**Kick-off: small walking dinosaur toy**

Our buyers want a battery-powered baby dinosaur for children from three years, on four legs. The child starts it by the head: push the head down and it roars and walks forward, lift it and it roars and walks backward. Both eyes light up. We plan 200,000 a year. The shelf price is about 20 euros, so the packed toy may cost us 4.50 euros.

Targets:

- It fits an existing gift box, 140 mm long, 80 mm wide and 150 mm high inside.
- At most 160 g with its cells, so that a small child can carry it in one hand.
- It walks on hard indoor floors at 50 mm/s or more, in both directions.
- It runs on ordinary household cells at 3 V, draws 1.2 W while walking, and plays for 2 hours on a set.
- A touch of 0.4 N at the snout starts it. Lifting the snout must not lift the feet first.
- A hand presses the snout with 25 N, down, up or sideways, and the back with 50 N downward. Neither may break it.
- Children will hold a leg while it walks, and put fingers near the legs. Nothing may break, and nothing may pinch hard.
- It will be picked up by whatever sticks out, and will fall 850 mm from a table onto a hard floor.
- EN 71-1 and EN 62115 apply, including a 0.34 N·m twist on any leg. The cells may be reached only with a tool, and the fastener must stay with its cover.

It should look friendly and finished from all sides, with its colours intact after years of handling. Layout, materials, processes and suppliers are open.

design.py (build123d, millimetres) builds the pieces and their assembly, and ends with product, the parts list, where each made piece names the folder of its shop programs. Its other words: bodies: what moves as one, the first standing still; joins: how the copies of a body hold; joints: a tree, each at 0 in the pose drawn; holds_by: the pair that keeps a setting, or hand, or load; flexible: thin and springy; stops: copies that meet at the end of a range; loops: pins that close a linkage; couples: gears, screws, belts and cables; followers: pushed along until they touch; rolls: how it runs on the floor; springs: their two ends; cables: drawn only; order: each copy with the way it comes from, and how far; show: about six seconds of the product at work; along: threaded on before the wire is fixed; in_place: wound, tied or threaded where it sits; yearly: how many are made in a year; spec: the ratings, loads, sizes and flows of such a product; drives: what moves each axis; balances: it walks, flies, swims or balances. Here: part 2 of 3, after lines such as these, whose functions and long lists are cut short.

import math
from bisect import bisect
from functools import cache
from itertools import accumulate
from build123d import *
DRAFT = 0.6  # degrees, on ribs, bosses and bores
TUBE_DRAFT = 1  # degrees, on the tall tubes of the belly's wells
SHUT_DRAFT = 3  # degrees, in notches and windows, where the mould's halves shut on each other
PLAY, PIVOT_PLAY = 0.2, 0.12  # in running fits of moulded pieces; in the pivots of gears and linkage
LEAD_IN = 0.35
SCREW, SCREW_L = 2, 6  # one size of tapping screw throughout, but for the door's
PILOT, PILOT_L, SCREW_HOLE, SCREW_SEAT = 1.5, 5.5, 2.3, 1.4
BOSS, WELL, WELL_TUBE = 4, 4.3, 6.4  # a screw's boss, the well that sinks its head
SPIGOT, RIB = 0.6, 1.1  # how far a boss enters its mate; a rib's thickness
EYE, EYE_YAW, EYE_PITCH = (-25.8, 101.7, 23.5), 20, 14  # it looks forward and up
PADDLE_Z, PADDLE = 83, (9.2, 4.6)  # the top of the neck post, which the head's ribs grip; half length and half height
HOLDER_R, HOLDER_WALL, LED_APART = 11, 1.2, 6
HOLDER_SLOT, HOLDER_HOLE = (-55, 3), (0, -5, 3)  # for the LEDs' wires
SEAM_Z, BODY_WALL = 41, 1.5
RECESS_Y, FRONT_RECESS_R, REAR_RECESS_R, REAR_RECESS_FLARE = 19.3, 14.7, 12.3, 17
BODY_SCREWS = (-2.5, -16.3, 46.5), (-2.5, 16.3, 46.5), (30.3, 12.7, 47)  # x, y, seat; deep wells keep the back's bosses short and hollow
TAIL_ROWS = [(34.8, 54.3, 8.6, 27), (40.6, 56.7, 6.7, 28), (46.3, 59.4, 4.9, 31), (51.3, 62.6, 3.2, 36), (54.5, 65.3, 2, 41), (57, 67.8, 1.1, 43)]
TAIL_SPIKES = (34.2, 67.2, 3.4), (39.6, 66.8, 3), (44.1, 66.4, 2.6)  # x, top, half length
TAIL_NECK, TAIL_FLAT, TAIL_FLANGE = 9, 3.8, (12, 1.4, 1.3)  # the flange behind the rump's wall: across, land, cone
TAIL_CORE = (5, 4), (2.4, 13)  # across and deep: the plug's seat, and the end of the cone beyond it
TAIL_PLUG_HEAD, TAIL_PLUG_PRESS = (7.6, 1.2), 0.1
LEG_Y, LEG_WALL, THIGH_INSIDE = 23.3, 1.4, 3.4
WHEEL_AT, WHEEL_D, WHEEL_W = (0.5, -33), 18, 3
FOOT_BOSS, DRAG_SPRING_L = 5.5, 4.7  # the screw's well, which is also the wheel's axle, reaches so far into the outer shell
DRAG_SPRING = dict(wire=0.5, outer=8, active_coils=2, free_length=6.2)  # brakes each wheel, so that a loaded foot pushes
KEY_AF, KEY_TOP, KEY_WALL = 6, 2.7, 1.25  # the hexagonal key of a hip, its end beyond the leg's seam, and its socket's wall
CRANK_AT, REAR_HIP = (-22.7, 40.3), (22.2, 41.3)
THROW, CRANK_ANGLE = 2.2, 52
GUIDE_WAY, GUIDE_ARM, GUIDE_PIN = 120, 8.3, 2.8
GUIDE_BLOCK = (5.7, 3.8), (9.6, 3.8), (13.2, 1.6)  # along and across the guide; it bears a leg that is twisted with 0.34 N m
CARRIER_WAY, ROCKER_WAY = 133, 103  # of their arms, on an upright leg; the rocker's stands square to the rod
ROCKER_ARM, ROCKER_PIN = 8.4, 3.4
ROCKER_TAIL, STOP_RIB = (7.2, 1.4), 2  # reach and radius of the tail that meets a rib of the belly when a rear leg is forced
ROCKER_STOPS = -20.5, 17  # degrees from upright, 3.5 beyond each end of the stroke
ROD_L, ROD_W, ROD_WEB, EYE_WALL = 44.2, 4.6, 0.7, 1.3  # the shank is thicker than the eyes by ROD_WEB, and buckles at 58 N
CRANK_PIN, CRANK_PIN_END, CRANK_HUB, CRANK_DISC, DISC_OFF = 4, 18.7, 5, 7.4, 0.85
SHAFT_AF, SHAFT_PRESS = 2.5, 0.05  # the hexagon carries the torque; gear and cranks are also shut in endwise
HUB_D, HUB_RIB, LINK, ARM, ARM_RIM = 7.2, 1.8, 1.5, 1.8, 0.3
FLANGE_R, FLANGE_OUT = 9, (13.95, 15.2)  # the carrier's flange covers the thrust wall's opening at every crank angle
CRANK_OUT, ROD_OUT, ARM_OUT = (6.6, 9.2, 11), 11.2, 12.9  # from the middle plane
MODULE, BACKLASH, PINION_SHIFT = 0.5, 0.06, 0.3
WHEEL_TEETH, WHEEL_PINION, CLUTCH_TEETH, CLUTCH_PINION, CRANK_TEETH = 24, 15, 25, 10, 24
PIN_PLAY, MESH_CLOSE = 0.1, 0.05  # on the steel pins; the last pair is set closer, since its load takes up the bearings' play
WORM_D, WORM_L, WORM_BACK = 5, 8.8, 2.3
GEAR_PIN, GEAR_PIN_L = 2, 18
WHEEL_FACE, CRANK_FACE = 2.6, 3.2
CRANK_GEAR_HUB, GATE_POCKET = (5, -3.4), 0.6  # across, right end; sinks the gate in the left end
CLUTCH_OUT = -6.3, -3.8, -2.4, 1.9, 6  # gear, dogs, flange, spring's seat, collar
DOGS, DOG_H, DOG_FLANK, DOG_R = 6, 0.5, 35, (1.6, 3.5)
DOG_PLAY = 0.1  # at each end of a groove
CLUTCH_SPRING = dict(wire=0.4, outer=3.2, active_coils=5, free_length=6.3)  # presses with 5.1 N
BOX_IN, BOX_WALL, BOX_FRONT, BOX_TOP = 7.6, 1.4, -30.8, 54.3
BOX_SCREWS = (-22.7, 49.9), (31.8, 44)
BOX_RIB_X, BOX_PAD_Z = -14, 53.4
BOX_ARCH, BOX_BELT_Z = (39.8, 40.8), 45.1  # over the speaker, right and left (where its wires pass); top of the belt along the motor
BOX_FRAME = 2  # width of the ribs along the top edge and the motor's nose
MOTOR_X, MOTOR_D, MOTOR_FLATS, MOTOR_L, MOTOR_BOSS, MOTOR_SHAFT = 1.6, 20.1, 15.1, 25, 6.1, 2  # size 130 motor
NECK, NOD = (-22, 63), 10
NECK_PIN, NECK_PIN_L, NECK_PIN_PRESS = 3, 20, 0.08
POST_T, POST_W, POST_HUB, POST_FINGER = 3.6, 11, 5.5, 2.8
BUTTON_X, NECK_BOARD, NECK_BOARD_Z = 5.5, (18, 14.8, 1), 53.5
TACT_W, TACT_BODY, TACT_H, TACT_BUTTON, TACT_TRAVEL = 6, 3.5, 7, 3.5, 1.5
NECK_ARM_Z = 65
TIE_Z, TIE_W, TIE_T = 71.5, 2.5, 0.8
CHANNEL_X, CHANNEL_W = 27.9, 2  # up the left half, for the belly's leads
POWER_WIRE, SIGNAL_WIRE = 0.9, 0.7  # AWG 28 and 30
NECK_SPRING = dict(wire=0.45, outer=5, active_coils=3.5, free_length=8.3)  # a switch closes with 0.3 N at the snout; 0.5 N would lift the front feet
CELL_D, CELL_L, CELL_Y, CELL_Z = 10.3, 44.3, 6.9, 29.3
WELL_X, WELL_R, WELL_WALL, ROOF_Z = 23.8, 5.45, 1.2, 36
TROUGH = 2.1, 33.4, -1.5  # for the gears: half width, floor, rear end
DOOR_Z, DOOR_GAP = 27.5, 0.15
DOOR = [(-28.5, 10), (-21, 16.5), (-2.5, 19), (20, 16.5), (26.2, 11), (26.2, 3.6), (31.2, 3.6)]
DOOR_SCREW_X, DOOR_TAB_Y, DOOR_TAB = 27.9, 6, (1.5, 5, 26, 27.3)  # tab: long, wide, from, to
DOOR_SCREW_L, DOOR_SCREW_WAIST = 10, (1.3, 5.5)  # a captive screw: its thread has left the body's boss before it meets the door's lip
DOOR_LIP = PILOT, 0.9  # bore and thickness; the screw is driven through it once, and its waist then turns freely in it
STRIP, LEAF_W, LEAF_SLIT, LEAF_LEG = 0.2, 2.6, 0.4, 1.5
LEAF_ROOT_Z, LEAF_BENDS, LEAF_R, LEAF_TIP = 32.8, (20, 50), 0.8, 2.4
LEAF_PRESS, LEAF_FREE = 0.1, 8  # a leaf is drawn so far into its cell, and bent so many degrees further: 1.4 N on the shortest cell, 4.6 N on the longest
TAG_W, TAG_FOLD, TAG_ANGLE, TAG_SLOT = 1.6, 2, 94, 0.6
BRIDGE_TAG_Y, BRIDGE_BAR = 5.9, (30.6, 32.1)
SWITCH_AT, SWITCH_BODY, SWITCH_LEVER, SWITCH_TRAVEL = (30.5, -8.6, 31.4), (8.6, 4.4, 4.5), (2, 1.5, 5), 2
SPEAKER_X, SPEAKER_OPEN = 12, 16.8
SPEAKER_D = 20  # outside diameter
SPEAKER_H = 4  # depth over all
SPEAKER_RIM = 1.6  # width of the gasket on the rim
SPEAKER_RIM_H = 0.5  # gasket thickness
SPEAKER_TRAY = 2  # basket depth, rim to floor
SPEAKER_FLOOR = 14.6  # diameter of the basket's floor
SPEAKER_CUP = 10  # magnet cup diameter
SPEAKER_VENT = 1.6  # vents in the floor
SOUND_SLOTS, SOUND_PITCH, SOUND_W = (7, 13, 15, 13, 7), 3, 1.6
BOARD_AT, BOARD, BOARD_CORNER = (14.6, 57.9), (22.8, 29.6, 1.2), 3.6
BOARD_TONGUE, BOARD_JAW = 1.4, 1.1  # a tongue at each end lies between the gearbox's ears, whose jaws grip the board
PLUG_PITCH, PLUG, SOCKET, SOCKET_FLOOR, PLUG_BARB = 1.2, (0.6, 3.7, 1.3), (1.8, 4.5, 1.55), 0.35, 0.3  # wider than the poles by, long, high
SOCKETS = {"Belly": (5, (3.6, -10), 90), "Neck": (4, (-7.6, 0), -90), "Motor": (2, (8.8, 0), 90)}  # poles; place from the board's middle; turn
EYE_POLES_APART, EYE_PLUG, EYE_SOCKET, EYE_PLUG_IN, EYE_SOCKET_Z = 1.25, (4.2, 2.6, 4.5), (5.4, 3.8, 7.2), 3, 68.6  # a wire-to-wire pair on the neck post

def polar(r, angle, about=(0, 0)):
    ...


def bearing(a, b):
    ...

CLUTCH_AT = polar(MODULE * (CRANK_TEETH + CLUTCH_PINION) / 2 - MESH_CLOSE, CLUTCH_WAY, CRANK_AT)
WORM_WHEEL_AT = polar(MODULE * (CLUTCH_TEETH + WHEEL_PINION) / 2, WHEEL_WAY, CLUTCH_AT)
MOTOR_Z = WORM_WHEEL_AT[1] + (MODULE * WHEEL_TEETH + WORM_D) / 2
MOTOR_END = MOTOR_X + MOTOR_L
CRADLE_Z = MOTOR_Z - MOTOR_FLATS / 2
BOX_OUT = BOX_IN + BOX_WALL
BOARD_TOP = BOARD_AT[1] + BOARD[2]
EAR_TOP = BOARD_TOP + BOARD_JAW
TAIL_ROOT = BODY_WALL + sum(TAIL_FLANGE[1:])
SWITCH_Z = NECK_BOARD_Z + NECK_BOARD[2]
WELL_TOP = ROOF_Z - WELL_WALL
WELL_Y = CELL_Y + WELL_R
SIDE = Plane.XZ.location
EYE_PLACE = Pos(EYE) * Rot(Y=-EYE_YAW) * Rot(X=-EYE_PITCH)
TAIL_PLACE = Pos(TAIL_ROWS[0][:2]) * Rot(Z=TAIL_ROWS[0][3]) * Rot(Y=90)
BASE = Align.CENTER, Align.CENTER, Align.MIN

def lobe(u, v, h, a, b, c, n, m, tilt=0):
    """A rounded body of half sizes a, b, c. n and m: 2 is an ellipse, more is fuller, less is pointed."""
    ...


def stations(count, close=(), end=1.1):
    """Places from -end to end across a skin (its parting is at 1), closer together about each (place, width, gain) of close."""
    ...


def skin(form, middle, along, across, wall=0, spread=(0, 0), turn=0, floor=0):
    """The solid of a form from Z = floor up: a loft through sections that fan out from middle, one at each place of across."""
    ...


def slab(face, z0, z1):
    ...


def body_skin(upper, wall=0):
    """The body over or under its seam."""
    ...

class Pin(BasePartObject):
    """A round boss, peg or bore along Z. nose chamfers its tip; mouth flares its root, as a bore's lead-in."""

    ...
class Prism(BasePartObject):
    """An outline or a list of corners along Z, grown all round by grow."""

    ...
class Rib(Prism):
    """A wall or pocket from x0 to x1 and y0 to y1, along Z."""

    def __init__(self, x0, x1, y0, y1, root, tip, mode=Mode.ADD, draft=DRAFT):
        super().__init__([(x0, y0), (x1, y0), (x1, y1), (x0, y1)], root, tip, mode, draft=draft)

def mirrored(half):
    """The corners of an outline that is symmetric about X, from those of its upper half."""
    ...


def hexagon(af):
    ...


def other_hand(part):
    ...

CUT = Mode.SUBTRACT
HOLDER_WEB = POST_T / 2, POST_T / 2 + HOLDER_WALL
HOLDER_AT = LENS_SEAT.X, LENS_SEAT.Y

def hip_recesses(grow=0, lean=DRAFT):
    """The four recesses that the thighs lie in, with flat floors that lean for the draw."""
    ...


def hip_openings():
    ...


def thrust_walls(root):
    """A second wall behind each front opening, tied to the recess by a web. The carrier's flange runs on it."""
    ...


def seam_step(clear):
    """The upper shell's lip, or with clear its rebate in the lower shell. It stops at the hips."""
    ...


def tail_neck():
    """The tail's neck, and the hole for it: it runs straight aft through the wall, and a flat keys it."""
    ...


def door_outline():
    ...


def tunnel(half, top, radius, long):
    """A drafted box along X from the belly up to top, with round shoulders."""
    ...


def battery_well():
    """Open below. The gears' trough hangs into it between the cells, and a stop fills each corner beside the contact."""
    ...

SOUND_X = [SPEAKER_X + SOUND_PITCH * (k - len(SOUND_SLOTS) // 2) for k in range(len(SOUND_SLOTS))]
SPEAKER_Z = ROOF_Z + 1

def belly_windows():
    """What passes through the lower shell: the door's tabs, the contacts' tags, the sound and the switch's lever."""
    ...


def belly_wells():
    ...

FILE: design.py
def make_lower_body():
    floor, (sx, sy, sz), (long, wide, _) = 15, SWITCH_AT, SWITCH_BODY
    recesses, walls, openings, windows = hip_recesses(), hip_recesses(BODY_WALL), hip_openings(), belly_windows()
    thrust, wells, waist_end = thrust_walls(floor), belly_wells(), DOOR_Z - SCREW_SEAT + DOOR_SCREW_WAIST[1]
    rebate = seam_step(0.12) - [Pin(WELL_TUBE + 1, floor, seat).moved(Pos(x, y)) for x, y, seat in BODY_SCREWS]
    roof, well, door = tunnel(WELL_Y + WELL_WALL, ROOF_Z, 6.6, WELL_X + WELL_WALL), battery_well(), door_outline()
    with BuildPart() as room:
        add(body_skin(False, BODY_WALL))
        add([*walls, *thrust, roof], mode=CUT)
        Prism(door, floor, DOOR_Z + 1.2, CUT, grow=1.4)
        with Locations((SPEAKER_X, 0)):
            Pin(SPEAKER_D + 2.4, WELL_TOP - 1.5, SPEAKER_Z + 1, CUT)
            Pin(SPEAKER_D + 0.2, SPEAKER_Z + 1, SPEAKER_Z)
            Pin(SPEAKER_OPEN, SPEAKER_Z, ROOF_Z)
        Rib(BOX_FRONT + 1, TROUGH[2], -TROUGH[0], TROUGH[0], ROOF_Z + 1, TROUGH[1])
        for side in (1, -1):  # these locate the gearbox
            Rib(BOX_RIB_X - RIB / 2, BOX_RIB_X + RIB / 2, side * 4, side * BOX_OUT, WELL_TOP, ROOF_Z + 1.2, CUT)
            Rib(BOX_RIB_X - 3, BOX_RIB_X + 3, side * (BOX_IN - 0.1 - RIB), side * (BOX_IN - 0.1), WELL_TOP, ROOF_Z + 1.2, CUT)
        for way, angle in zip((-1, 1), ROCKER_STOPS):  # stops for the rockers' tails
            x, z = polar(ROCKER_TAIL[0], ROCKER_WAY + 180 + angle, REAR_HIP)
            for side in (1, -1):
                Rib(x + way * ROCKER_TAIL[1], x + way * (ROCKER_TAIL[1] + STOP_RIB), side * (WELL_Y + 0.6), side * (RECESS_Y - 1), floor, z + 0.5 + way * 0.3, CUT)
        for x, y, seat in BODY_SCREWS:
            with Locations((x, y)):
                Pin(WELL_TUBE, floor, seat + SCREW_SEAT + SPIGOT, CUT, draft=TUBE_DRAFT)
        Rib(sx - wide / 2 - 1.4, sx + wide / 2 + 1.4, sy - long / 2 - 1.1, sy + long / 2 + 1.1, floor, sz + 2.8, CUT)
        Rib(sx - wide / 2 - 0.1, sx + wide / 2 + 0.1, sy - long / 2 - 0.1, sy + long / 2 + 0.1, sz + 3, sz)
    with BuildPart() as shell:
        add(body_skin(False))
        add(room.part, mode=CUT)
        add(rebate, mode=CUT)
        with Locations((DOOR_SCREW_X, 0)):  # the door's screw boss also carries the gearbox's rear end
            Pin(BOSS + 0.3, DOOR_Z + 0.5, CRADLE_Z - 1.2)
            Rib(WELL_X + 0.5 - DOOR_SCREW_X, 0, -RIB / 2, RIB / 2, DOOR_Z + 0.5, ROOF_Z - 0.5)
            Pin(SCREW_HOLE, DOOR_Z, waist_end, CUT)
            Pin(PILOT - 0.05, waist_end, CRADLE_Z - 2.4, CUT)
        add([*recesses, *openings, well], mode=CUT)
        Prism(door, floor, DOOR_Z, CUT, grow=DOOR_GAP)
        for x, y, seat in BODY_SCREWS:
            with Locations((x, y)):
                Pin(WELL_TUBE, SEAM_Z - 0.5, seat + SCREW_SEAT + SPIGOT, draft=TUBE_DRAFT)  # the well rises over the seam to the back's boss
                Pin(SCREW_HOLE, seat + SCREW_SEAT, seat, CUT)
                Pin(BOSS + PLAY, seat + SCREW_SEAT + SPIGOT, seat + SCREW_SEAT, CUT, mouth=LEAD_IN)
        with Locations((sx, sy)):
            Rib(-2.3, 2.3, -3.8, 3.8, floor, sz - 1.1, CUT)
        add([*wells, *windows], mode=CUT)
    return shell.part


def door_slots():
    return [Rib(x - SOUND_W / 2, x + SOUND_W / 2, -4, 4, CELL_Z - 6.3, 20.5, draft=SHUT_DRAFT) for x in SOUND_X]


def make_battery_door():
    floor, door, slots, (long, wide, low, high) = 15, door_outline(), door_slots(), DOOR_TAB
    with BuildPart() as room:
        add(body_skin(False, BODY_WALL - 0.2))
        Prism(door, DOOR_Z + 1, floor, Mode.INTERSECT, grow=-1.4)
        Rib(WELL_X + 1.1, 40, -5, 5, floor, DOOR_Z + 2, CUT)
        for x in (-14, 0):  # cradles for the cells
            Rib(x - RIB / 2, x + RIB / 2, -WELL_Y, WELL_Y, floor, CELL_Z - 3, CUT)
    with BuildPart() as pan:
        add(body_skin(False))
        Prism(door, DOOR_Z, floor, Mode.INTERSECT, grow=-0.13)
        add(room.part, mode=CUT)
        with Locations((0, -CELL_Y, CELL_Z), (0, CELL_Y, CELL_Z)):
            Cylinder(CELL_D / 2 + 0.1, CELL_L + 0.4, rotation=(0, 90, 0), mode=CUT)
        for side in (1, -1):
            with Locations((DOOR[0][0], side * DOOR_TAB_Y)):
                Rib(-long, 0.5, -wide / 2, wide / 2, low, high, draft=0)
        with Locations((DOOR_SCREW_X, 0)):
            Pin(WELL, floor, DOOR_Z - SCREW_SEAT, CUT)
            Pin(DOOR_LIP[0], DOOR_Z - SCREW_SEAT, DOOR_Z, CUT, draft=0)
            Pin(SCREW_HOLE, DOOR_Z, DOOR_Z - SCREW_SEAT + DOOR_LIP[1], CUT)
        add(slots, mode=CUT)
    return pan.part


def tail_core():
    (seat, seat_end), (end, deep) = TAIL_CORE
    return (Pin(seat, -30, seat_end) + Pin(end, seat_end, deep, draft=7)).moved(TAIL_PLACE)


def make_tail():
    """Soft. Its flange folds into the hollow root as it is pushed through the rump; the plug then keeps it from folding."""
    spikes = [skin(lambda u, v, h: lobe(u, v, h, a, 0.8 * a, 7, 1.9, 1.8), (0, 0), stations(24), stations(24)).moved(Pos(x, top - 7) * Rot(X=-90)) for x, top, a in TAIL_SPIKES]
    core, neck, (flange, land, _) = tail_core(), tail_neck(), TAIL_FLANGE
    with BuildPart() as root:
        with BuildSketch(Plane.XZ):
            Polygon((0, -BODY_WALL), (flange / 2, -BODY_WALL), (flange / 2, -BODY_WALL - land), (TAIL_NECK / 2 - 0.5, -TAIL_ROOT), (0, -TAIL_ROOT), align=None)
        revolve(axis=Axis.Z)
        add(neck)
    with BuildPart() as tail:
        add(Solid.make_loft([Wire.make_circle(r, Plane((x, z), x_dir=polar(1, tilt - 90), z_dir=polar(1, tilt))) for x, z, r, tilt in TAIL_ROWS]))
        fillet(tail.faces().sort_by(SortBy.AREA)[0].edges(), 1.1)
        add([*spikes, root.part.moved(TAIL_PLACE)])
        add(core, mode=CUT)
    return tail.part


def make_tail_plug():
    """Pressed into the tail's root from inside the back; the motor's end wall stands behind it."""
    (seat, seat_end), (head, thick) = TAIL_CORE[0], TAIL_PLUG_HEAD
    with BuildPart() as plug:
        Pin(seat + TAIL_PLUG_PRESS - 0.02, -TAIL_ROOT, seat_end - 0.5, nose=2 * LEAD_IN)
        Pin(head, -TAIL_ROOT, -TAIL_ROOT - thick, draft=0)
        Pin(seat / 2, -TAIL_ROOT - thick, seat_end - 0.5 - thick, CUT)
    return plug.part


# Gearbox and linkage


def gear_outline(teeth, shift=0):
    """Involute teeth of 20 degrees, the first along X."""
    pressure, pitch = math.radians(20), MODULE * teeth / 2
    base, tip, root = pitch * math.cos(pressure), pitch + MODULE * (1 + min(shift, 0.2)), pitch + MODULE * (shift - 1.25)
    involute = lambda a: math.tan(a) - a
    at_pitch = (MODULE * (math.pi / 2 + 2 * shift * math.tan(pressure)) - BACKLASH) / 2 / pitch
    half = lambda r: math.degrees(at_pitch + involute(pressure) - involute(math.acos(min(base / r, 1))))
    foot, edges = max(base, root + 0.05), []
    for k in range(teeth):
        way, flank = 360 * k / teeth, (foot, (2 * foot + tip) / 3, tip)
        for side in (-1, 1):
            edges.append(Edge.make_line(polar(root, way + side * half(foot)), polar(foot, way + side * half(foot))))
            edges.append(Edge.make_three_point_arc(*(polar(r, way + side * half(r)) for r in flank)))
        edges.append(Edge.make_three_point_arc(*(polar(tip, way + t * half(tip)) for t in (-1, 0, 1))))
        edges.append(Edge.make_three_point_arc(*(polar(root, way + t) for t in (half(foot), 180 / teeth, 360 / teeth - half(foot)))))
    return Face(Wire(edges))


def clutch_dogs(play=0):
    """Greased ridges. They begin to ride out of the gear's grooves at 0.05 N m on the crank, three times the walking torque, and jump at 0.06, before the motor stalls."""
    half, inner, outer = DOG_H / math.tan(math.radians(DOG_FLANK)), DOG_R[0] - play, DOG_R[1] - 0.1 + play
    ridge = Solid.extrude(Face(Wire.make_polygon([(inner, -half, 0), (inner, half, 0), (inner, 0, -DOG_H)])), (outer - inner, 0, 0))
    return [ridge.moved(Pos(Z=CLUTCH_OUT[1]) * Rot(Z=360 * k / DOGS)) for k in range(DOGS)]


def make_worm_wheel():
    with BuildPart() as wheel:
        add(slab(gear_outline(WHEEL_TEETH), -WHEEL_FACE / 2, WHEEL_FACE / 2))
        add(slab(gear_outline(WHEEL_PINION), CLUTCH_OUT[0] - 0.4, -WHEEL_FACE / 2))
        Pin(4.4, CLUTCH_OUT[0] - 0.4, PLAY - BOX_IN)
        Pin(GEAR_PIN + 0.15, -BOX_IN, BOX_IN, CUT, draft=0)
    return wheel.part


def make_clutch_gear():
    with BuildPart() as gear:
        add(slab(gear_outline(CLUTCH_TEETH), *CLUTCH_OUT[:2]))
        Pin(4.4, CLUTCH_OUT[0], PLAY - BOX_IN)
        add(clutch_dogs(DOG_PLAY), mode=CUT)
        Pin(GEAR_PIN - 0.05, -BOX_IN, 0, CUT, draft=0)
    return gear.part


def make_clutch_pinion():
    with BuildPart() as pinion:
        add(slab(gear_outline(CLUTCH_PINION, PINION_SHIFT), *CLUTCH_OUT[2:4]))
        Pin(2 * DOG_R[1], CLUTCH_OUT[1], CLUTCH_OUT[2], draft=0)
        add(clutch_dogs())
        Pin(GEAR_PIN + PIN_PLAY, -BOX_IN, BOX_IN, CUT, draft=0)
    return pinion.part


CLUTCH_COLLAR = 4, BOX_IN - PLAY - CLUTCH_OUT[4]


def make_clutch_shaft():
    """Its collar takes the spring; the clutch gear is pressed on the knurl at its other end."""
    with BuildPart() as shaft:
        Cylinder(GEAR_PIN / 2, GEAR_PIN_L)
        with Locations((0, 0, CLUTCH_OUT[4])):
            Cylinder(CLUTCH_COLLAR[0] / 2, CLUTCH_COLLAR[1], align=BASE)
        chamfer(shaft.edges().filter_by(GeomType.CIRCLE).filter_by(lambda e: e.radius > GEAR_PIN / 2 + 0.1 or abs(e.center().Z) > BOX_IN), 0.2)
    return shaft.part


def hex_bore(mouth, floor):
    """For the crankshaft, with a lead-in."""
    way = math.copysign(0.4, floor - mouth)
    return Prism(hexagon(SHAFT_AF - SHAFT_PRESS), mouth, floor, draft=0) + Prism(hexagon(SHAFT_AF - SHAFT_PRESS), mouth, mouth + way, draft=35)


def make_crank_gear():
    """It stands between the left crank, which its hub reaches, and the clutch's flange."""
    (hub, end), left = CRANK_GEAR_HUB, CRANK_OUT[0] - PLAY
    bore = hex_bore(end, left)
    with BuildPart() as gear:
        add(slab(gear_outline(CRANK_TEETH, -PINION_SHIFT), -CRANK_FACE / 2, CRANK_FACE / 2))
        Pin(hub, -CRANK_FACE / 2, end)
        Pin(hub, CRANK_FACE / 2, left)
        Rib(-1.1, 1.1, 0, hub, left, left - GATE_POCKET, CUT, draft=SHUT_DRAFT)
        add(bore, mode=CUT)
    return gear.part


SHAFT_L = 2 * (CRANK_OUT[2] - 1)


def make_crankshaft():
    with BuildPart() as shaft:
        with BuildSketch():
            Polygon(*hexagon(SHAFT_AF), align=None)
        extrude(amount=SHAFT_L / 2, both=True)
    return shaft.part


def make_crank():
    """Its hub is the crankshaft's journal in the gearbox wall."""
    hub, disc, face = CRANK_OUT
    bore = hex_bore(hub, SHAFT_L / 2)
    with BuildPart() as crank:
        Pin(CRANK_HUB, disc, hub, draft=0, nose=LEAD_IN)
        with Locations((DISC_OFF, 0)):
            Pin(CRANK_DISC, face, disc, draft=0, nose=0.3)
        with Locations((THROW, 0)):
            Pin(CRANK_PIN, face, CRANK_PIN_END, nose=LEAD_IN, mouth=ROD_OUT - face)
            Pin(1.4, CRANK_PIN_END, face + 1, CUT)
        add(bore, mode=CUT)
    return crank.part


def make_rod():
    """Between the crank's disc and the rocker's pin its shank is thickened inward."""
    eyes = (0, CRANK_PIN, CRANK_PIN_END - ROD_OUT), (ROD_L, ROCKER_PIN, LINK + 0.6)  # place, pin, and how far its draft has run
    with BuildPart() as rod:
        with BuildSketch() as plate:
            SlotCenterPoint((ROD_L / 2, 0), (0, 0), ROD_W)
            for x, pin, _ in eyes:
                with Locations((x, 0)):
                    Circle(pin / 2 + EYE_WALL)
            fillet(plate.vertices().filter_by(lambda v: abs(abs(v.Y) - ROD_W / 2) < 0.01), 3)
        extrude(amount=LINK)
        Rib(5.8, ROD_L - 3.4, -ROD_W / 2, ROD_W / 2, 0, -ROD_WEB, draft=0)
        for x, pin, run in eyes:
            with Locations((x, 0)):
                Pin(pin + PIVOT_PLAY + 2 * (run - LINK / 2) * math.tan(math.radians(DRAFT)), 0, LINK, CUT, draft=0, mouth=0.2)
    return rod.part


KEY_SHOULDER, KEY_END = LEG_Y - THIGH_INSIDE, LEG_Y + KEY_TOP


def lug(long, tip):
    """The outline of an arm from a hip's hub along X."""
    slant = math.degrees(math.acos((HUB_D / 2 - tip) / long))
    hub, end = ([polar(r, way * slant, (x, 0)) for way in (1, -1)] for x, r in ((0, HUB_D / 2), (long, tip)))
    return Wire([Edge.make_three_point_arc(hub[0], (-HUB_D / 2, 0), hub[1]), Edge.make_line(hub[1], end[1]),
                 Edge.make_three_point_arc(end[1], (long + tip, 0), end[0]), Edge.make_line(end[0], hub[0])])


def hip_lever(front):
    """A hub with a key that the leg is screwed on, and an arm along X with a pin. A flange keeps the front one in the body; two ribs and a tail keep the rear one."""
    arm, pin, pin_end, way = (GUIDE_ARM, GUIDE_PIN, BOX_OUT + 3 * PLAY, CARRIER_WAY) if front else (ROCKER_ARM, ROCKER_PIN, ROD_OUT - 0.6, ROCKER_WAY)
    arm_top, rib_top = ARM_OUT + ARM, RECESS_Y - BODY_WALL - 0.3
    with BuildPart() as lever:
        Prism(lug(arm, pin / 2 + ARM_RIM), arm_top, ARM_OUT, draft=0)
        with Locations((arm, 0)):
            Pin(pin, ARM_OUT, pin_end, nose=LEAD_IN)
        if front:
            Pin(2 * FLANGE_R, *FLANGE_OUT, draft=0, nose=FLANGE_OUT[1] - arm_top)
        else:
            with Locations(Rot(Z=180)):
                Prism(lug(*ROCKER_TAIL), arm_top, rib_top, draft=0)
            with Locations(Rot(Z=45), Rot(Z=-45)):
                Rib(2, 5.6, -HUB_RIB / 2, HUB_RIB / 2, arm_top, rib_top)
        Pin(HUB_D, arm_top, KEY_SHOULDER)
        with Locations(Rot(Z=CARRIER_WAY - way)):
            Prism(hexagon(KEY_AF), KEY_SHOULDER, KEY_END)
        chamfer(lever.edges().group_by(Axis.Z)[-1], LEAD_IN)
        Pin((CRANK_PIN if front else ROCKER_PIN) + PIVOT_PLAY, ARM_OUT, CRANK_PIN_END + 0.15, CUT, mouth=LEAD_IN)
        Pin(PILOT, KEY_END, KEY_END - PILOT_L, CUT)
    return lever.part


def make_leg_carrier():
    return hip_lever(True)


def make_leg_rocker():
    return hip_lever(False)


def gearbox_half(left):
    """The right half has the screw bosses; the left one their holes, the worm wheel's spacer and the channel for the belly's leads. Two ears on each hold the main board."""
    nx, nz = NECK
    rear, cradle, foot = MOTOR_END + 0.1, CRADLE_Z - 1.2, SWITCH_AT[2] + SWITCH_BODY[2]
    notch = MOTOR_Z - math.sqrt((MOTOR_D / 2) ** 2 - BOX_IN**2) - 0.1
    (bx, bz), arch, jaw = BOX_SCREWS[1], BOX_ARCH[left], BOARD_AT[1] - BOARD_JAW
    fore, aft = (BOARD_AT[0] + way * (BOARD[0] / 2 - BOARD_JAW) for way in (-1, 1))
    side = [(BOX_FRONT, ROOF_Z), (3.2, ROOF_Z), (3.2, 38.3), (SPEAKER_X - 6.5, 38.3), (SPEAKER_X - 2.5, arch), (SPEAKER_X + 2.5, arch), (SPEAKER_X + 6.5, 38.3),
            (26, 38.3), (26, foot), (29.7, foot), (29.7, bz - 3.4), (bx + 2, bz - 3.4),
            (bx + 3.4, bz - 1.5), (bx + 3.4, bz + 1.5), (rear + 4.4, BOX_TOP), (rear + 2, EAR_TOP), (aft, EAR_TOP), (aft, jaw), (rear, jaw), (rear, notch), (MOTOR_X, notch),
            (MOTOR_X, jaw), (fore, jaw), (fore, EAR_TOP), (MOTOR_X, EAR_TOP), (MOTOR_X - 3.8, BOX_TOP),
            (nx + 9, BOX_TOP), (nx + 5.2, nz - 5), (nx + 4, nz + 2), (nx + 2, nz + 4), (nx - 2, nz + 4), (nx - 4, nz + 2), (nx - 5.2, nz - 6), (BOX_FRONT, BOX_TOP - 2.5)]
    root, pins, guide_top, rod_side = BOX_IN + 0.1, (CLUTCH_AT, WORM_WHEEL_AT), ROD_OUT + LINK, ROD_OUT - ROD_WEB - 0.3
    with BuildPart() as half:
        with BuildSketch(Plane.XY.offset(BOX_IN)):
            Polygon(*side, align=None)
        extrude(amount=BOX_WALL, dir=(0, 0, 1))
        Rib(BOX_FRONT + 0.1, BOX_FRONT + 1.2, ROOF_Z + 0.1, BOX_TOP - 2.7, root, 0)
        Rib(nx + 9.6, MOTOR_X - 0.5, BOX_TOP - 1.1, BOX_TOP - 0.1, root, 0)  # keeps the wires off the worm
        Rib(MOTOR_X - 1.4, MOTOR_X - 0.1, MOTOR_Z - 5.2, BOX_TOP - 0.1, root, 0)
        Rib(MOTOR_X + 0.4, rear + 0.5, cradle + 0.1, CRADLE_Z - 0.1, root, 0)
        Rib(rear + 0.1, rear + BOX_WALL - 0.1, cradle, BOX_TOP - 0.1, root, 0)
        with Locations((MOTOR_X + MOTOR_L / 2, MOTOR_Z)):
            Cylinder(MOTOR_BOSS / 2 + 0.05, MOTOR_L + 4, rotation=(0, 90, 0), mode=CUT)
        Rib(rear - 0.5, rear + 2, MOTOR_Z - 1.4, MOTOR_Z + 1.4, 0, BOX_IN - 0.4, CUT)  # for the motor's terminal
        with Locations(*pins):
            Pin(4.2, BOX_OUT, rod_side)  # these also guide the rod
        Rib(-2.5, rear + 0.9, arch + 0.1, BOX_BELT_Z, BOX_OUT, rod_side)  # stiffens the waist between speaker and motor
        Rib(MOTOR_X - 0.1 - BOX_FRAME, MOTOR_X - 0.1, BOX_BELT_Z - 1, BOX_TOP - 0.1, BOX_OUT, rod_side)  # the frame leads the cheek's load into that belt
        Rib(nx + 3.8, MOTOR_X - 1, BOX_TOP - 0.1 - BOX_FRAME, BOX_TOP - 0.1, BOX_OUT, rod_side)
        with Locations(REAR_HIP):
            Pin(ROCKER_PIN + 0.8, BOX_OUT, ARM_OUT - PLAY)
            Pin(ROCKER_PIN, ARM_OUT - PLAY, CRANK_PIN_END, nose=LEAD_IN)
            Pin(1.3, CRANK_PIN_END, rod_side + 0.5, CUT)
        with Locations(Pos(CRANK_AT) * Rot(Z=GUIDE_WAY)):  # the slot for the carrier's pin
            Prism(mirrored(GUIDE_BLOCK), BOX_OUT, guide_top)
        with Locations(NECK):  # the neck pin's boss, and two gussets down the cheek
            Pin(NECK_PIN + 3.4, BOX_OUT, NECK_PIN_L / 2)
            for way in (1, -1):
                Prism([(way * x, z) for x, z in ((1.4, 0), (3.4, 0), (6.4, -12), (3.8, -12))], BOX_OUT, NECK_PIN_L / 2 - 0.05)
        with Locations(BOX_SCREWS[0]):  # backs the slot's rear wall; the back's rib bears on its flat
            Pin(WELL_TUBE + 0.3, BOX_OUT, guide_top)
            Rib(-2.2, 2.2, 1, BOX_PAD_Z - BOX_SCREWS[0][1] - 0.04, BOX_OUT, guide_top)
            Pin(WELL, guide_top, BOX_OUT, CUT)
        with BuildSketch(Plane.XY.offset(BOX_OUT)):
            with Locations(polar(GUIDE_ARM, GUIDE_WAY, CRANK_AT)):
                SlotCenterToCenter(2 * THROW + 0.6, GUIDE_PIN + PIVOT_PLAY, rotation=GUIDE_WAY)
        extrude(amount=guide_top - BOX_OUT, taper=-DRAFT, mode=CUT)
        if left:
            with Locations(WORM_WHEEL_AT):
                Pin(4.2, root, WHEEL_FACE / 2 + PLAY)
            Rib(CHANNEL_X - RIB, CHANNEL_X, arch - 0.9, BOX_TOP, BOX_OUT, guide_top)
            Rib(CHANNEL_X + CHANNEL_W, CHANNEL_X + CHANNEL_W + RIB, bz + 3, BOX_TOP - 0.3, BOX_OUT, guide_top)
        with Locations(CLUTCH_AT):
            Pin(GEAR_PIN + PIN_PLAY, BOX_IN, GEAR_PIN_L / 2 + 0.2, CUT, draft=0, mouth=LEAD_IN)
        with Locations(WORM_WHEEL_AT):
            Pin(GEAR_PIN + 0.05, WHEEL_FACE / 2 + PLAY if left else BOX_IN, GEAR_PIN_L / 2 + 0.2, CUT, mouth=LEAD_IN)
        with Locations(*BOX_SCREWS):
            if left:
                Pin(BOSS + 2.2, root, BOX_IN - 2 * SPIGOT)
                Pin(BOSS + 0.1, BOX_IN - 2 * SPIGOT, BOX_IN, CUT, mouth=LEAD_IN)
                Pin(SCREW_HOLE, BOX_IN, BOX_OUT, CUT)
            else:
                Pin(BOSS, root, -BOX_IN, nose=LEAD_IN)
                Pin(PILOT, -BOX_IN, PILOT_L - BOX_IN, CUT)
                Pin(2, BOX_OUT, PILOT_L + 1.5 - BOX_IN, CUT)
        with Locations(CRANK_AT):
            Pin(CRANK_HUB + PIVOT_PLAY, BOX_IN, BOX_OUT, CUT, draft=0)
        with Locations(NECK):
            Pin(NECK_PIN - NECK_PIN_PRESS, NECK_PIN_L / 2, BOX_IN, CUT, draft=0, mouth=LEAD_IN)
        with BuildSketch(Plane.XY.offset(BOX_IN)):
            with Locations((BOX_RIB_X, ROOF_Z)):
                Rectangle(RIB + 0.2, 2.8)
        extrude(amount=BOX_WALL, mode=CUT)
        for (x, z), long, thick in (((nx, NECK_BOARD_Z), TACT_W, NECK_BOARD[2]), (BOARD_AT, BOARD[0], BOARD[2])):  # the boards' slots, with a lead-in
            slot = -long / 2 - 0.05, long / 2 + 0.05, -0.05, thick + 0.05
            with Locations((x, z)):
                Rib(*slot, BOX_IN, BOX_OUT, CUT, draft=0)
                Rib(*slot, BOX_IN, BOX_IN + LEAD_IN, CUT, draft=35)
    return half.part


def make_left_gearbox_half():
    return gearbox_half(True)


def make_right_gearbox_half():
    return other_hand(gearbox_half(False))


# Contacts and boards. A contact is built with its strip's back on Z = 0, X across and Y up from its first bend

LEAF_OUT = WELL_X - CELL_L / 2 + LEAF_PRESS
LEAF_CORNER = (LEAF_OUT - STRIP + 0.07) / math.sin(math.radians(LEAF_BENDS[0]))


TAG_BEND = ROOF_Z + 0.1 + STRIP / 2 - LEAF_ROOT_Z


def contact_outline(bridge, leaf_end, tag_end):
    """A leaf between two legs that bear on the well's wall and spring with it; over them a bar with a tag."""
    foot, slit, top = DOOR_Z + 0.2 - LEAF_ROOT_Z, 0.4, WELL_TOP - 0.15 - LEAF_ROOT_Z
    leaf, tag = (CELL_Y, BRIDGE_TAG_Y) if bridge else (0, 0)
    a, b, c = accumulate((LEAF_W / 2, LEAF_SLIT, LEAF_LEG))
    side = [(a, leaf_end), (a, slit), (b, slit), (b, foot), (c, foot), (c, top - 1), (c - 1, top - 0.4), (TAG_W / 2 + 0.3, top)]
    outer = [(leaf + x, y) for x, y in side] + [(tag + x, y) for x, y in ((TAG_W / 2, top), (TAG_W / 2, tag_end), (-TAG_W / 2, tag_end), (-TAG_W / 2, top))]
    inner = [(leaf - x, y) for x, y in side[::-1]]
    if not bridge:
        return outer + inner
    low, high = ((leaf - c, z - LEAF_ROOT_Z) for z in BRIDGE_BAR)
    half = [low, *inner[3:], *outer, (leaf - c, top), high]
    return half + [(-x, y) for x, y in half[::-1]]


def contact(bridge, tag_end=None):
    """Its tags pass through the well's roof, and are then folded over the end wall. With tag_end they are still straight."""
    apex, fold = polar(LEAF_CORNER, 180 - LEAF_BENDS[0], (0, STRIP / 2)), (TAG_BEND, STRIP / 2)
    leaf = [(0.3, STRIP / 2), (0, STRIP / 2), apex, polar(LEAF_TIP, 180 - LEAF_BENDS[0] + LEAF_BENDS[1], apex)], LEAF_R, LEAF_W, CELL_Y
    tag = [(TAG_BEND - 1.4, STRIP / 2), fold, polar(TAG_FOLD, -TAG_ANGLE, fold)], LEAF_R, TAG_W, BRIDGE_TAG_Y
    with BuildPart() as plate:
        with BuildSketch():
            Polygon(*contact_outline(bridge, 0.25, tag_end or TAG_BEND - 1.2), align=None)
        extrude(amount=STRIP, dir=(0, 0, 1))
        for corners, radius, wide, apart in [leaf] if tag_end else [leaf, tag]:
            with BuildSketch(*[Plane.YZ.offset(x) for x in ((-apart, apart) if bridge else (0,))]):
                with BuildLine():
                    FilletPolyline(*corners, radius=radius + STRIP / 2)
                trace(line_width=STRIP)
            extrude(amount=wide / 2, both=True)
    return plate.part


def make_cell_contact():
    return contact(False)


def make_bridge_contact():
    return contact(True)


BOARD_QUARTER = [(BOARD[0] / 2 + BOARD_TONGUE, BOX_IN - 0.6), (BOARD[0] / 2 + BOARD_TONGUE - 0.5, BOX_IN - 0.1), (BOARD[0] / 2, BOX_IN - 0.1),
                 (BOARD[0] / 2, BOARD[1] / 2 - BOARD_CORNER), (BOARD[0] / 2 - BOARD_CORNER, BOARD[1] / 2)]
BOARD_OUTLINE = mirrored([(-x, y) for x, y in BOARD_QUARTER] + BOARD_QUARTER[::-1])
NECK_BOARD_OUTLINE = mirrored([(-NECK_BOARD[0] / 2, NECK_BOARD[1] / 2 - 2), (2 - NECK_BOARD[0] / 2, NECK_BOARD[1] / 2), (-TACT_W / 2, NECK_BOARD[1] / 2),
                               (-TACT_W / 2, BOX_OUT - LEAD_IN), (LEAD_IN - TACT_W / 2, BOX_OUT), (TACT_W / 2 - LEAD_IN, BOX_OUT), (TACT_W / 2, BOX_OUT - LEAD_IN),
                               (TACT_W / 2, NECK_BOARD[1] / 2), (NECK_BOARD[0] / 2, NECK_BOARD[1] / 2)])
NECK_PADS = {"head": (7.4, -6), "ground": (5, -6)}  # where its leads are soldered, from its middle
WIRE_HOLE = 0.8


def make_main_board():
    with BuildPart() as board:
        with BuildSketch():
            Polygon(*BOARD_OUTLINE, align=None)
        extrude(amount=BOARD[2], dir=(0, 0, 1))
    return board.part


def make_neck_board():
    with BuildPart() as board:
        with BuildSketch():
            Polygon(*NECK_BOARD_OUTLINE, align=None)
            with Locations(*NECK_PADS.values()):
                Circle(WIRE_HOLE / 2, mode=CUT)
        extrude(amount=NECK_BOARD[2], dir=(0, 0, 1))
    return board.part


def coil(spring, length):
    with BuildPart() as tube:
        Cylinder(spring["outer"] / 2, length, align=BASE)
        Cylinder(spring["outer"] / 2 - spring["wire"], length, align=BASE, mode=CUT)
    return tube.part


CLUTCH_SPRING_L, NECK_SPRING_L = CLUTCH_OUT[4] - CLUTCH_OUT[3], NECK_ARM_Z - SWITCH_Z - TACT_BODY


def make_clutch_spring():
    return coil(CLUTCH_SPRING, CLUTCH_SPRING_L)


def make_neck_spring():
    return coil(NECK_SPRING, NECK_SPRING_L)


def make_drag_spring():
    return coil(DRAG_SPRING, DRAG_SPRING_L)


# Bought parts

TOP = Align.CENTER, Align.CENTER, Align.MAX
MOTOR_TAB_Y, MOTOR_TAB_L, WORM_LEAD = 6.6, 3, math.pi * MODULE


def make_motor():
    with BuildPart() as motor:
        for less, top, long in ((0, 0, MOTOR_L - 5), (1, 5 - MOTOR_L, 5)):  # the can and its end cap
            with BuildSketch(Plane.XY.offset(top)):
                Circle((MOTOR_D - less) / 2)
                Rectangle(MOTOR_D, MOTOR_FLATS - less, mode=Mode.INTERSECT)
            extrude(amount=-long)
        fillet(motor.faces().sort_by(Axis.Z)[-1].edges(), 0.9)
        Cylinder(MOTOR_BOSS / 2, 1.6, align=BASE)
        Cylinder(MOTOR_SHAFT / 2 + 0.02, 5.2, mode=CUT)
        with Locations((0, 0, -MOTOR_L)):
            Cylinder(MOTOR_BOSS / 2, 1.5, align=TOP)
            with Locations((-MOTOR_TAB_Y, 0), (MOTOR_TAB_Y, 0)):
                Box(0.4, 2, MOTOR_TAB_L, align=TOP)
    return motor.part


def make_motor_shaft():
    with BuildPart() as shaft:
        Pin(MOTOR_SHAFT, -2.5, 9, draft=0)
        chamfer(shaft.edges().group_by(Axis.Z)[-1], 0.2)
    return shaft.part

def make_worm():
    """Single start, right hand."""
    tip, root, slope = WORM_D / 2 + MODULE, WORM_D / 2 - 1.25 * MODULE, math.tan(math.radians(20))
    half = lambda r: WORM_LEAD / 4 + BACKLASH * 0.7 + (r - WORM_D / 2) * slope
    section = Face(Wire.make_polygon([(r, 0, s * half(r)) for r, s in ((root, -1), (tip + 0.1, -1), (tip + 0.1, 1), (root, 1))]))
    groove = Solid.sweep(section, Wire([Edge.make_helix(WORM_LEAD, WORM_LEAD, WORM_D / 2)]), is_frenet=True)
    with BuildPart() as worm:
        Cylinder(tip, WORM_L, align=BASE, rotation=(0, 0, 90))
        for k in range(-1, math.ceil(WORM_L / WORM_LEAD) + 1):
            add(groove.moved(Pos(Z=k * WORM_LEAD)), mode=CUT)
        Cylinder(MOTOR_SHAFT / 2 - 0.02, WORM_L, align=BASE, mode=CUT)
    return worm.part


def make_speaker_basket():
    a, b, g = SPEAKER_D / 2 - SPEAKER_RIM - 0.8, SPEAKER_FLOOR / 2, -SPEAKER_RIM_H
    with BuildPart() as basket:
        with BuildSketch(Plane.XZ):  # 0.5 mm sheet, pressed to a tray with a flat rim
            with BuildLine():
                Polyline((0, -SPEAKER_TRAY), (b, -SPEAKER_TRAY), (a, g), (SPEAKER_D / 2, g), (SPEAKER_D / 2, g - 0.5), (a + 0.5, g - 0.5), (b + 0.4, -SPEAKER_TRAY - 0.5), (0, -SPEAKER_TRAY - 0.5), close=True)
            make_face()
        revolve(axis=Axis.Z)
        with PolarLocations((SPEAKER_CUP + SPEAKER_FLOOR) / 4, 6):
            Cylinder(SPEAKER_VENT / 2, 100, mode=Mode.SUBTRACT)
        with Locations((0, 0, -SPEAKER_H)):
            Cylinder(SPEAKER_CUP / 2, SPEAKER_H - SPEAKER_TRAY, align=(Align.CENTER, Align.CENTER, Align.MIN))  # the magnet in its cup
        fillet(basket.edges().group_by(Axis.Z)[0], 0.5)
    return basket.part


def make_speaker_cone():
    a, g, c = SPEAKER_D / 2 - SPEAKER_RIM, -SPEAKER_RIM_H, SPEAKER_CUP * 0.36
    roll, low = 0.07 * SPEAKER_D, -SPEAKER_TRAY + 0.6
    with BuildPart() as cone:
        with BuildSketch(Plane.XZ):  # rim, roll, cone and dome: one curve drawn twice, 0.25 mm apart
            with BuildLine():
                for up in (0, 0.25):
                    Line((a - 0.02, g + up), (a - 0.8, g + up))
                    ThreePointArc((a - 0.8, g + up), (a - 0.8 - roll / 2, g + up + 0.1 * roll), (a - 0.8 - roll, g + up))
                    Line((a - 0.8 - roll, g + up), (c, low + up))
                    ThreePointArc((c, low + up), (c / 2, low + up + 0.19 * c), (0, low + up + 0.25 * c))
                Line((a - 0.02, g), (a - 0.02, g + 0.25))
                Line((0, low + 0.25 * c), (0, low + 0.25 * c + 0.25))
            make_face()
        revolve(axis=Axis.Z)
    return cone.part


def make_speaker_gasket():
    with BuildPart() as gasket:
        Cylinder(SPEAKER_D / 2, SPEAKER_RIM_H, align=(Align.CENTER, Align.CENTER, Align.MAX))
        Cylinder(SPEAKER_D / 2 - SPEAKER_RIM, SPEAKER_RIM_H, align=(Align.CENTER, Align.CENTER, Align.MAX), mode=Mode.SUBTRACT)
    return gasket.part


def make_speaker_terminals():
    wide = (SPEAKER_FLOOR - SPEAKER_CUP) / 2 - 0.6
    with BuildPart() as terminals:
        with Locations((0, -(SPEAKER_FLOOR + SPEAKER_CUP) / 4, -SPEAKER_TRAY - 0.5)):
            Box(SPEAKER_CUP * 0.38, wide, 0.6, align=(Align.CENTER, Align.CENTER, Align.MAX))
        with Locations((-SPEAKER_CUP * 0.1, -(SPEAKER_FLOOR + SPEAKER_CUP) / 4, -SPEAKER_TRAY - 1.1), (SPEAKER_CUP * 0.1, -(SPEAKER_FLOOR + SPEAKER_CUP) / 4, -SPEAKER_TRAY - 1.1)):
            Cylinder(min(wide, SPEAKER_CUP * 0.2) * 0.4, 0.2, align=(Align.CENTER, Align.CENTER, Align.MAX))  # solder
    return terminals.part


def make_slide_switch():
    with BuildPart() as body:
        Box(*SWITCH_BODY, align=TOP)
        Box(SWITCH_LEVER[0] + SWITCH_TRAVEL + 0.2, SWITCH_LEVER[1] + 0.2, 1, align=TOP, mode=CUT)
        with Locations(*[(x, 0, -SWITCH_BODY[2]) for x in (-2, 0, 2)]):
            Box(0.6, 0.4, 2.6, align=TOP)
    return body.part


def make_slide_switch_lever():
    with BuildPart() as lever:
        with Locations((-SWITCH_TRAVEL / 2, 0, -0.95)):
            Box(*SWITCH_LEVER[:2], SWITCH_LEVER[2] + 0.95, align=BASE)
    return lever.part


def make_neck_switch():
    with BuildPart() as body:
        Box(TACT_W, TACT_W, TACT_BODY, align=BASE)
        with Locations((0, 0, TACT_BODY)):
            Cylinder(TACT_BUTTON / 2 + 0.1, 2 * TACT_TRAVEL + 2, mode=CUT)
        with GridLocations(4.5, 7.4, 2, 2):
            Box(0.7, 1.6, 0.3, align=BASE)
    return body.part


def make_neck_switch_button():
    with BuildPart() as button:
        Pin(TACT_BUTTON, TACT_BODY - 0.8, TACT_H, draft=0)
        chamfer(button.edges().group_by(Axis.Z)[-1], 0.15)
    return button.part


def make_led():
    with BuildPart() as led:
        Cylinder(1.9, 1, align=BASE)
        Cylinder(1.5, 5.2, align=BASE)
        fillet(led.edges().group_by(Axis.Z)[-1], 1.45)
        with Locations((-1.27, 0), (1.27, 0)):
            Box(0.5, 0.5, 4, align=TOP)
    return led.part


def make_cell():
    with BuildPart() as cell:
        Cylinder(CELL_D / 2, CELL_L - 1.2, align=BASE)
        chamfer(cell.edges().filter_by(GeomType.CIRCLE), 0.4)
        Cylinder(1.85, CELL_L, align=BASE)
    return cell.part


def tapping_screw(long, waist=None):
    """waist: the diameter and length of a plain neck under the head."""
    neck = [(SCREW / 2, -waist[1]), (waist[0] / 2, -waist[1]), (waist[0] / 2, 0)] if waist else [(SCREW / 2, 0)]
    with BuildPart() as screw:
        with BuildSketch(Plane.XZ):
            Polygon((0, -long), (0.2, -long), (SCREW / 2, 1.6 - long), *neck, (1.9, 0), (1.9, 0.96), (1.3, 1.66), (0, 1.66), align=None)
        revolve(axis=Axis.Z)
        with Locations(Pos(Z=1.66), Pos(Z=1.66) * Rot(Z=90)):
            Box(2, 0.45, 1.8, mode=CUT)
    return screw.part


def make_screw():
    return tapping_screw(SCREW_L)


def make_door_screw():
    return tapping_screw(DOOR_SCREW_L, DOOR_SCREW_WAIST)


def make_gear_pin():
    with BuildPart() as pin:
        Cylinder(GEAR_PIN / 2, GEAR_PIN_L, align=BASE)
        chamfer(pin.edges().filter_by(GeomType.CIRCLE), 0.2)
    return pin.part


def make_neck_pin():
    with BuildPart() as pin:
        Cylinder(NECK_PIN / 2, NECK_PIN_L, align=BASE)
        chamfer(pin.edges().filter_by(GeomType.CIRCLE), 0.3)
    return pin.part


def plug(wide, long, high, grow=0):
    """A groove keys it, and a barb on each side catches in its socket's wall. With grow, its room in the socket."""
    a, b = wide / 2 + grow, long / 2 + grow
    with BuildPart() as body:
        Box(2 * a, 2 * b, high, align=BASE)
        Rib(0.2 + grow, 0.8 - grow, b - 0.4, b, 0, high, CUT, draft=0)
        with BuildSketch(Plane.XZ):
            Polygon((-a, 0.1), (a, 0.1), (a + PLUG_BARB, 0.55), (a + PLUG_BARB, 0.7 + grow), (-a - PLUG_BARB, 0.7 + grow), (-a - PLUG_BARB, 0.55), align=None)
        extrude(amount=0.6 + grow, both=True)
    return body.part


PLUG_IN_SOCKET = Pos(0, -0.67, SOCKET_FLOOR)


def make_board_plug(poles):
    return plug(poles * PLUG_PITCH + PLUG[0], *PLUG[1:])


def make_board_socket(poles):
    """Open above, and toward -Y, where the leads leave."""
    room = plug(poles * PLUG_PITCH + PLUG[0], *PLUG[1:], 0.03).moved(PLUG_IN_SOCKET)
    with BuildPart() as socket:
        with Locations((0, -0.27)):
            Box(poles * PLUG_PITCH + SOCKET[0], *SOCKET[1:], align=BASE)
        add(room, mode=CUT)
    return socket.part


def make_eye_plug():
    return plug(*EYE_PLUG)


def make_eye_socket():
    room = plug(*EYE_PLUG, 0.03).moved(Pos(Z=EYE_SOCKET[2] - EYE_PLUG_IN))
    with BuildPart() as socket:
        Box(*EYE_SOCKET, align=BASE)
        add(room, mode=CUT)
    return socket.part


def make_cable_tie():
    """Drawn round the neck post and the eyes' socket on its right face."""
    wide, thick, _ = EYE_SOCKET
    bundle = Wire.make_polygon([(x, y) for y, x in mirrored([(-POST_T / 2, POST_W / 2), (POST_T / 2, POST_W / 2), (POST_T / 2 + thick, wide / 2)])])
    with BuildPart() as tie:
        with BuildSketch():
            add(Face(bundle))
            offset(amount=TIE_T)
        extrude(amount=TIE_W / 2, both=True)
        with Locations((0, -POST_T / 2 - 1.5)):
            Box(4, 3, TIE_W + 1.2)
        Prism(bundle, -TIE_W, TIE_W, CUT, draft=0)
    return tie.part


# Where everything stands


def side(at=(0, 0), out=0, angle=0):
    """A place as seen from the left: at is x and z, out is toward the left."""
    return SIDE * Pos(*at, out) * Rot(Z=angle)


def spot(at, out=0):
    return [at[0], -out, at[1]]


class Linkage:
    """The crank, rod and legs of one side: hand is 1 on the left and -1 on the right."""

    def __init__(self, hand, crank):
        off, flip = math.radians(crank - GUIDE_WAY), Rot(X=90 - 90 * hand)
        self.hand, self.pin = hand, polar(THROW, crank, CRANK_AT)
        self.guide = polar(THROW * math.cos(off) + math.sqrt(GUIDE_ARM**2 - (THROW * math.sin(off)) ** 2), GUIDE_WAY, CRANK_AT)
        span = math.dist(self.pin, REAR_HIP)
        rocker = bearing(REAR_HIP, self.pin) % 360 - math.degrees(math.acos((ROCKER_ARM**2 + span**2 - ROD_L**2) / (2 * ROCKER_ARM * span)))
        self.rod_end = polar(ROCKER_ARM, rocker, REAR_HIP)
        self.crank = side(CRANK_AT, 0, crank) * flip
        self.rod = side(self.pin, hand * ROD_OUT, bearing(self.pin, self.rod_end)) * flip
        arms = (self.pin, bearing(self.pin, self.guide)), (REAR_HIP, rocker)
        self.carrier, self.rocker = (side(hip, 0, way) * flip for hip, way in arms)
        self.legs = [side(hip, hand * LEG_Y, way - upright) for (hip, way), upright in zip(arms, (CARRIER_WAY, ROCKER_WAY))]
        self.hips = [leg * Rot(X=90 - 90 * hand) for leg in self.legs]  # Z points outward
        self.wheels = [leg * Pos(WHEEL_AT) * Rot(X=90 + 90 * hand) for leg in self.legs]  # Z points inward


def mesh_angle(driver, teeth, at, follower_teeth, follower_at):
    """How a gear must stand to mesh with one that stands at the angle driver."""
    line = bearing(at, follower_at)
    return line + 180 + 180 / follower_teeth - (driver - line) * teeth / follower_teeth


LEFT, RIGHT = Linkage(1, CRANK_ANGLE), Linkage(-1, CRANK_ANGLE + 180)
SIDES = {"left": LEFT, "right": RIGHT}
WHEELS = LEFT.wheels + RIGHT.wheels
CLUTCH_ANGLE = mesh_angle(CRANK_ANGLE, CRANK_TEETH, CRANK_AT, CLUTCH_PINION, CLUTCH_AT)
WORM_WHEEL_ANGLE = mesh_angle(CLUTCH_ANGLE, CLUTCH_TEETH, CLUTCH_AT, WHEEL_PINION, WORM_WHEEL_AT)
TOP_TOOTH = WORM_WHEEL_AT[0] + WORM_LEAD * WHEEL_TEETH * (90 - WORM_WHEEL_ANGLE) / 360
WORM_PLACE = Pos(MOTOR_X - WORM_BACK, 0, MOTOR_Z) * Rot(Y=-90) * Rot(Z=180 - 360 * (MOTOR_X - WORM_BACK - TOP_TOOTH) / WORM_LEAD)
MOTOR_PLACE = Plane((MOTOR_X, 0, MOTOR_Z), x_dir=(0, -1, 0), z_dir=(-1, 0, 0)).location
CLUTCH_PLACE = side(CLUTCH_AT, 0, CLUTCH_ANGLE)
OVER = Rot(X=180)
SWITCH_PLACE, SPEAKER_PLACE = Pos(SWITCH_AT) * Rot(Z=-90) * OVER, Pos(SPEAKER_X, 0, SPEAKER_Z) * Rot(Z=90) * Rot(Y=180)
SOCKET_PLACES = {name: Pos(BOARD_AT[0] + x, y, BOARD_TOP) * Rot(Z=turn) for name, (_, (x, y), turn) in SOCKETS.items()}
EYE_SOCKET_AT = NECK[0], (POST_T + EYE_SOCKET[1]) / 2, EYE_SOCKET_Z
EYE_PLUG_Z = EYE_SOCKET_Z + EYE_SOCKET[2] - EYE_PLUG_IN
BUTTONS = [(NECK[0] + way * BUTTON_X, 0, SWITCH_Z) for way in (-1, 1)]
LED_PLACES = [side(HOLDER_AT, HOLDER_WEB[0] - 1) * Pos(X=-LED_APART / 2) * Rot(Z=90), side(HOLDER_AT, HOLDER_WEB[1] + 1) * Pos(X=LED_APART / 2) * Rot(Z=90) * OVER]
LENS_PLACES = [SIDE * EYE_PLACE, SIDE * Pos(*EYE[:2], -EYE[2]) * Rot(Y=EYE_YAW) * Rot(X=EYE_PITCH) * OVER]


# Electrics. One rail: 3 V from two AAA cells in series, through the belly plug (2.5 A a pole), a 1.1 A resettable fuse and two AO3401A (4 A) on the main board.
# It carries 0.4 A while the toy walks, and 1.1 A while the clutch slips.
# The belly switch carries no load: it pulls the gates of those two transistors to the cells' minus (0.3 mA, orange lead), and so cuts everything.
# Motor: DRV8837 bridge (1.8 A), started on a ramp and stopped by a timer, by the red and black pair of the motor plug.
# Speaker: NPN stage, by the white pair of the belly plug; the sounds lie in a 4 MB flash.
# Head up and head down: each switch has a resistor of its own, which an analogue input of the ATtiny814 tells apart, by the blue and black pair of the neck plug.
# Eyes: two LEDs in parallel behind a transistor, 18 mA each, by the yellow pair of the neck plug, through the plug that is tied on the neck post.
# The main board rides on the gearbox, and all three plugs go in from above before the back is put on, so the leads are cut to length and have no slack.


def wire(d, colour, *points):
    """Points are on the body, or (x, y, z, "head") on the head."""
    spots = [Vector(point[:3]) for point in points]
    runs = [(end - start).normalized() for start, end in zip(spots, spots[1:])]
    ways = [before + after for before, after in zip(runs[:1] + runs, runs + runs[-1:])]
    return {"d": d, "finish": f"{colour} plastic", "through": [[(*point, "body")[3], list(at), list(way.normalized())] for point, at, way in zip(points, spots, ways)]}


def pole(name, number, beyond=0):
    """Where a lead leaves a plug of the main board, or so far beyond."""
    across = (number - (SOCKETS[name][0] + 1) / 2) * PLUG_PITCH
    return tuple((SOCKET_PLACES[name] * PLUG_IN_SOCKET * Pos(across, 0.2 - PLUG[1] / 2 - beyond, PLUG[2] / 2)).position)


def neck_pad(name):
    x, y = NECK_PADS[name]
    return NECK[0] + x, y, SWITCH_Z


def led_leg(k, way):
    return *(LED_PLACES[k] * Pos(1.27 * way, 0, -3.7)).position, "head"


def eye_pole(way, z):
    return EYE_SOCKET_AT[0] - way * EYE_POLES_APART / 2, EYE_SOCKET_AT[1], z, "head"


TAG_X, PIN_Z, TAB_X = WELL_X + WELL_WALL, SWITCH_AT[2] + SWITCH_BODY[2] + 2.4, MOTOR_END + MOTOR_TAB_L - 0.2
HOLE_X, HOLE_Z = HOLDER_AT[0] + HOLDER_HOLE[0], HOLDER_AT[1] + HOLDER_HOLE[1]
SLOT_X, SLOT_Z = polar(HOLDER_R - HOLDER_WALL / 2, HOLDER_SLOT[0], HOLDER_AT)


def up_channel(number):
    """From the channel's foot, where the five leads lie in two rows, over the board's rear edge to a pole of the belly plug."""
    x, y, over = CHANNEL_X + CHANNEL_W / 2 + (0.5 if number % 2 == 0 else -0.5), -12.8 + 0.66 * number, -14.3 + 0.88 * number
    end = pole("Belly", number)
    return (x, y, 41), (x, y, BOX_TOP), (x - 0.3, over + 0.2, 58), (26.6, over, 59.9), (24.2, (over + end[1]) / 2 - 0.3, 60.1), pole("Belly", number, 1.2), end


def over_guard(number):
    """From the neck, over the worm's guard and the motor's nose, to a pole of the neck plug."""
    y = pole("Neck", number)[1]
    return (-8, y, 55), (-4, y, 55.5), (-0.6, y, 58.2), pole("Neck", number, 2.6), pole("Neck", number)


def down_neck(way):
    """From the eyes' socket past the neck's pivot, with a bow for the nod."""
    return eye_pole(way, EYE_SOCKET_Z + 0.2), eye_pole(way, EYE_SOCKET_Z - 0.9), (-18.8 - 0.5 * way, 4.4 + 0.5 * way, 67.3), (-15.4, 5 + 0.8 * way, 63), (-14, 5.2 + 0.8 * way, 58.6)


CABLES = [
    wire(POWER_WIRE, "red", (TAG_X, -CELL_Y, ROOF_Z + 0.3), (25.2, -9.4, 36.9), (26.6, -11.8, 37.4), (28.2, -12.1, 38.8), *up_channel(1)),
    wire(SIGNAL_WIRE, "orange", (*SWITCH_AT[:2], PIN_Z), (30.3, -9.7, 39), (29.7, -11.2, 39.8), *up_channel(2)),
    wire(POWER_WIRE, "black", (TAG_X, CELL_Y, ROOF_Z + 0.3), (24.7, 4, 37.2), (24.4, -3, 37.4), (24.1, -8.4, 37.5), (25.2, -10.4, 38.1), (28.1, -10.8, 38.8), *up_channel(3)),
    wire(SIGNAL_WIRE, "black", (TAG_X, CELL_Y, ROOF_Z + 0.3), (27.5, 5.6, 37.2), (31, 2.4, 38), (31.4, -3.6, 38.4), (SWITCH_AT[0], SWITCH_AT[1] + 2, PIN_Z)),
    *[wire(SIGNAL_WIRE, "white", (SPEAKER_X + 6.15, way, SPEAKER_Z + 3.3), (21 + 0.6 * way, way - 1, 39.6), (22.5 + 0.5 * way, -4.4, 38.9), (22.6 + 0.5 * way, -7.4, 37.2),
           (23.2 + 0.4 * way, -10.2 + 0.4 * way, 36.2), (25.8, -10.3 + 0.4 * way, 35.8), (27.6 + 0.4 * way, -9.7, 37 - 0.3 * way), (28.9 + 0.5 * way, -9.6, 38.8), *up_channel(number))
      for way, number in ((1, 4), (-1, 5))],
    *[wire(POWER_WIRE, colour, (TAB_X, way * MOTOR_TAB_Y, MOTOR_Z), (29.9, way * 6.9, 51.8), (28.9, way * 6.7, 56.6), (28.2, way * 4.4, 59.6), (27.2, way * 1.4, 60.2), pole("Motor", number))
      for colour, way, number in (("red", -1, 1), ("black", 1, 2))],
    wire(SIGNAL_WIRE, "blue", neck_pad("head"), (-13.6, -5.6, 55.8), (-11, -3.2, 55.4), *over_guard(4)),
    wire(SIGNAL_WIRE, "black", neck_pad("ground"), (-16.2, -5.2, 56.4), (-13.2, -3.9, 56.6), (-10.8, -1.4, 55.5), *over_guard(3)),
    *[wire(SIGNAL_WIRE, "yellow", *down_neck(way), (-12.5, 4.4 + 0.8 * way, 56.4), (-10.7, 2.1 + 0.7 * way, 55.3), *over_guard(number)) for way, number in ((1, 1), (-1, 2))],
    *[wire(SIGNAL_WIRE, "yellow", led_leg(0, way), (-25, 3.4 - 0.6 * way, 98.4 + way, "head"), (SLOT_X, 3.4 - 0.6 * way, SLOT_Z, "head"),
           eye_pole(way, PADDLE_Z + PADDLE[1]), eye_pole(way, EYE_PLUG_Z + EYE_PLUG[2] - 0.2)) for way in (1, -1)],
    *[wire(SIGNAL_WIRE, "yellow", led_leg(0, way), *[(HOLE_X + end * (1.1 - way * 0.7), y, HOLE_Z + rise + way * (0.6 + rise / 3), "head")
                                                    for end, y, rise in ((-1, 2, 1.8), (0, -2.4, 0), (1, -6.8, 1.8))], led_leg(1, way)) for way in (1, -1)],
]

PLASTICS = {"lime": ("ABS", "#7fd60e plastic"), "green": ("ABS", "#3f9a2c plastic"), "white": ("ABS", "white plastic"), "acetal": ("acetal (POM)", "white plastic"), "nylon": ("PA6", "#e8e2cc plastic")}


def made(name, material, finish, **more):
    return {name: {"folder": name.lower().replace(" ", "_"), "material": material, "finish": finish, **more}}


def copies(name, *numbers):
    return [f"{name}-{n}" for n in numbers]
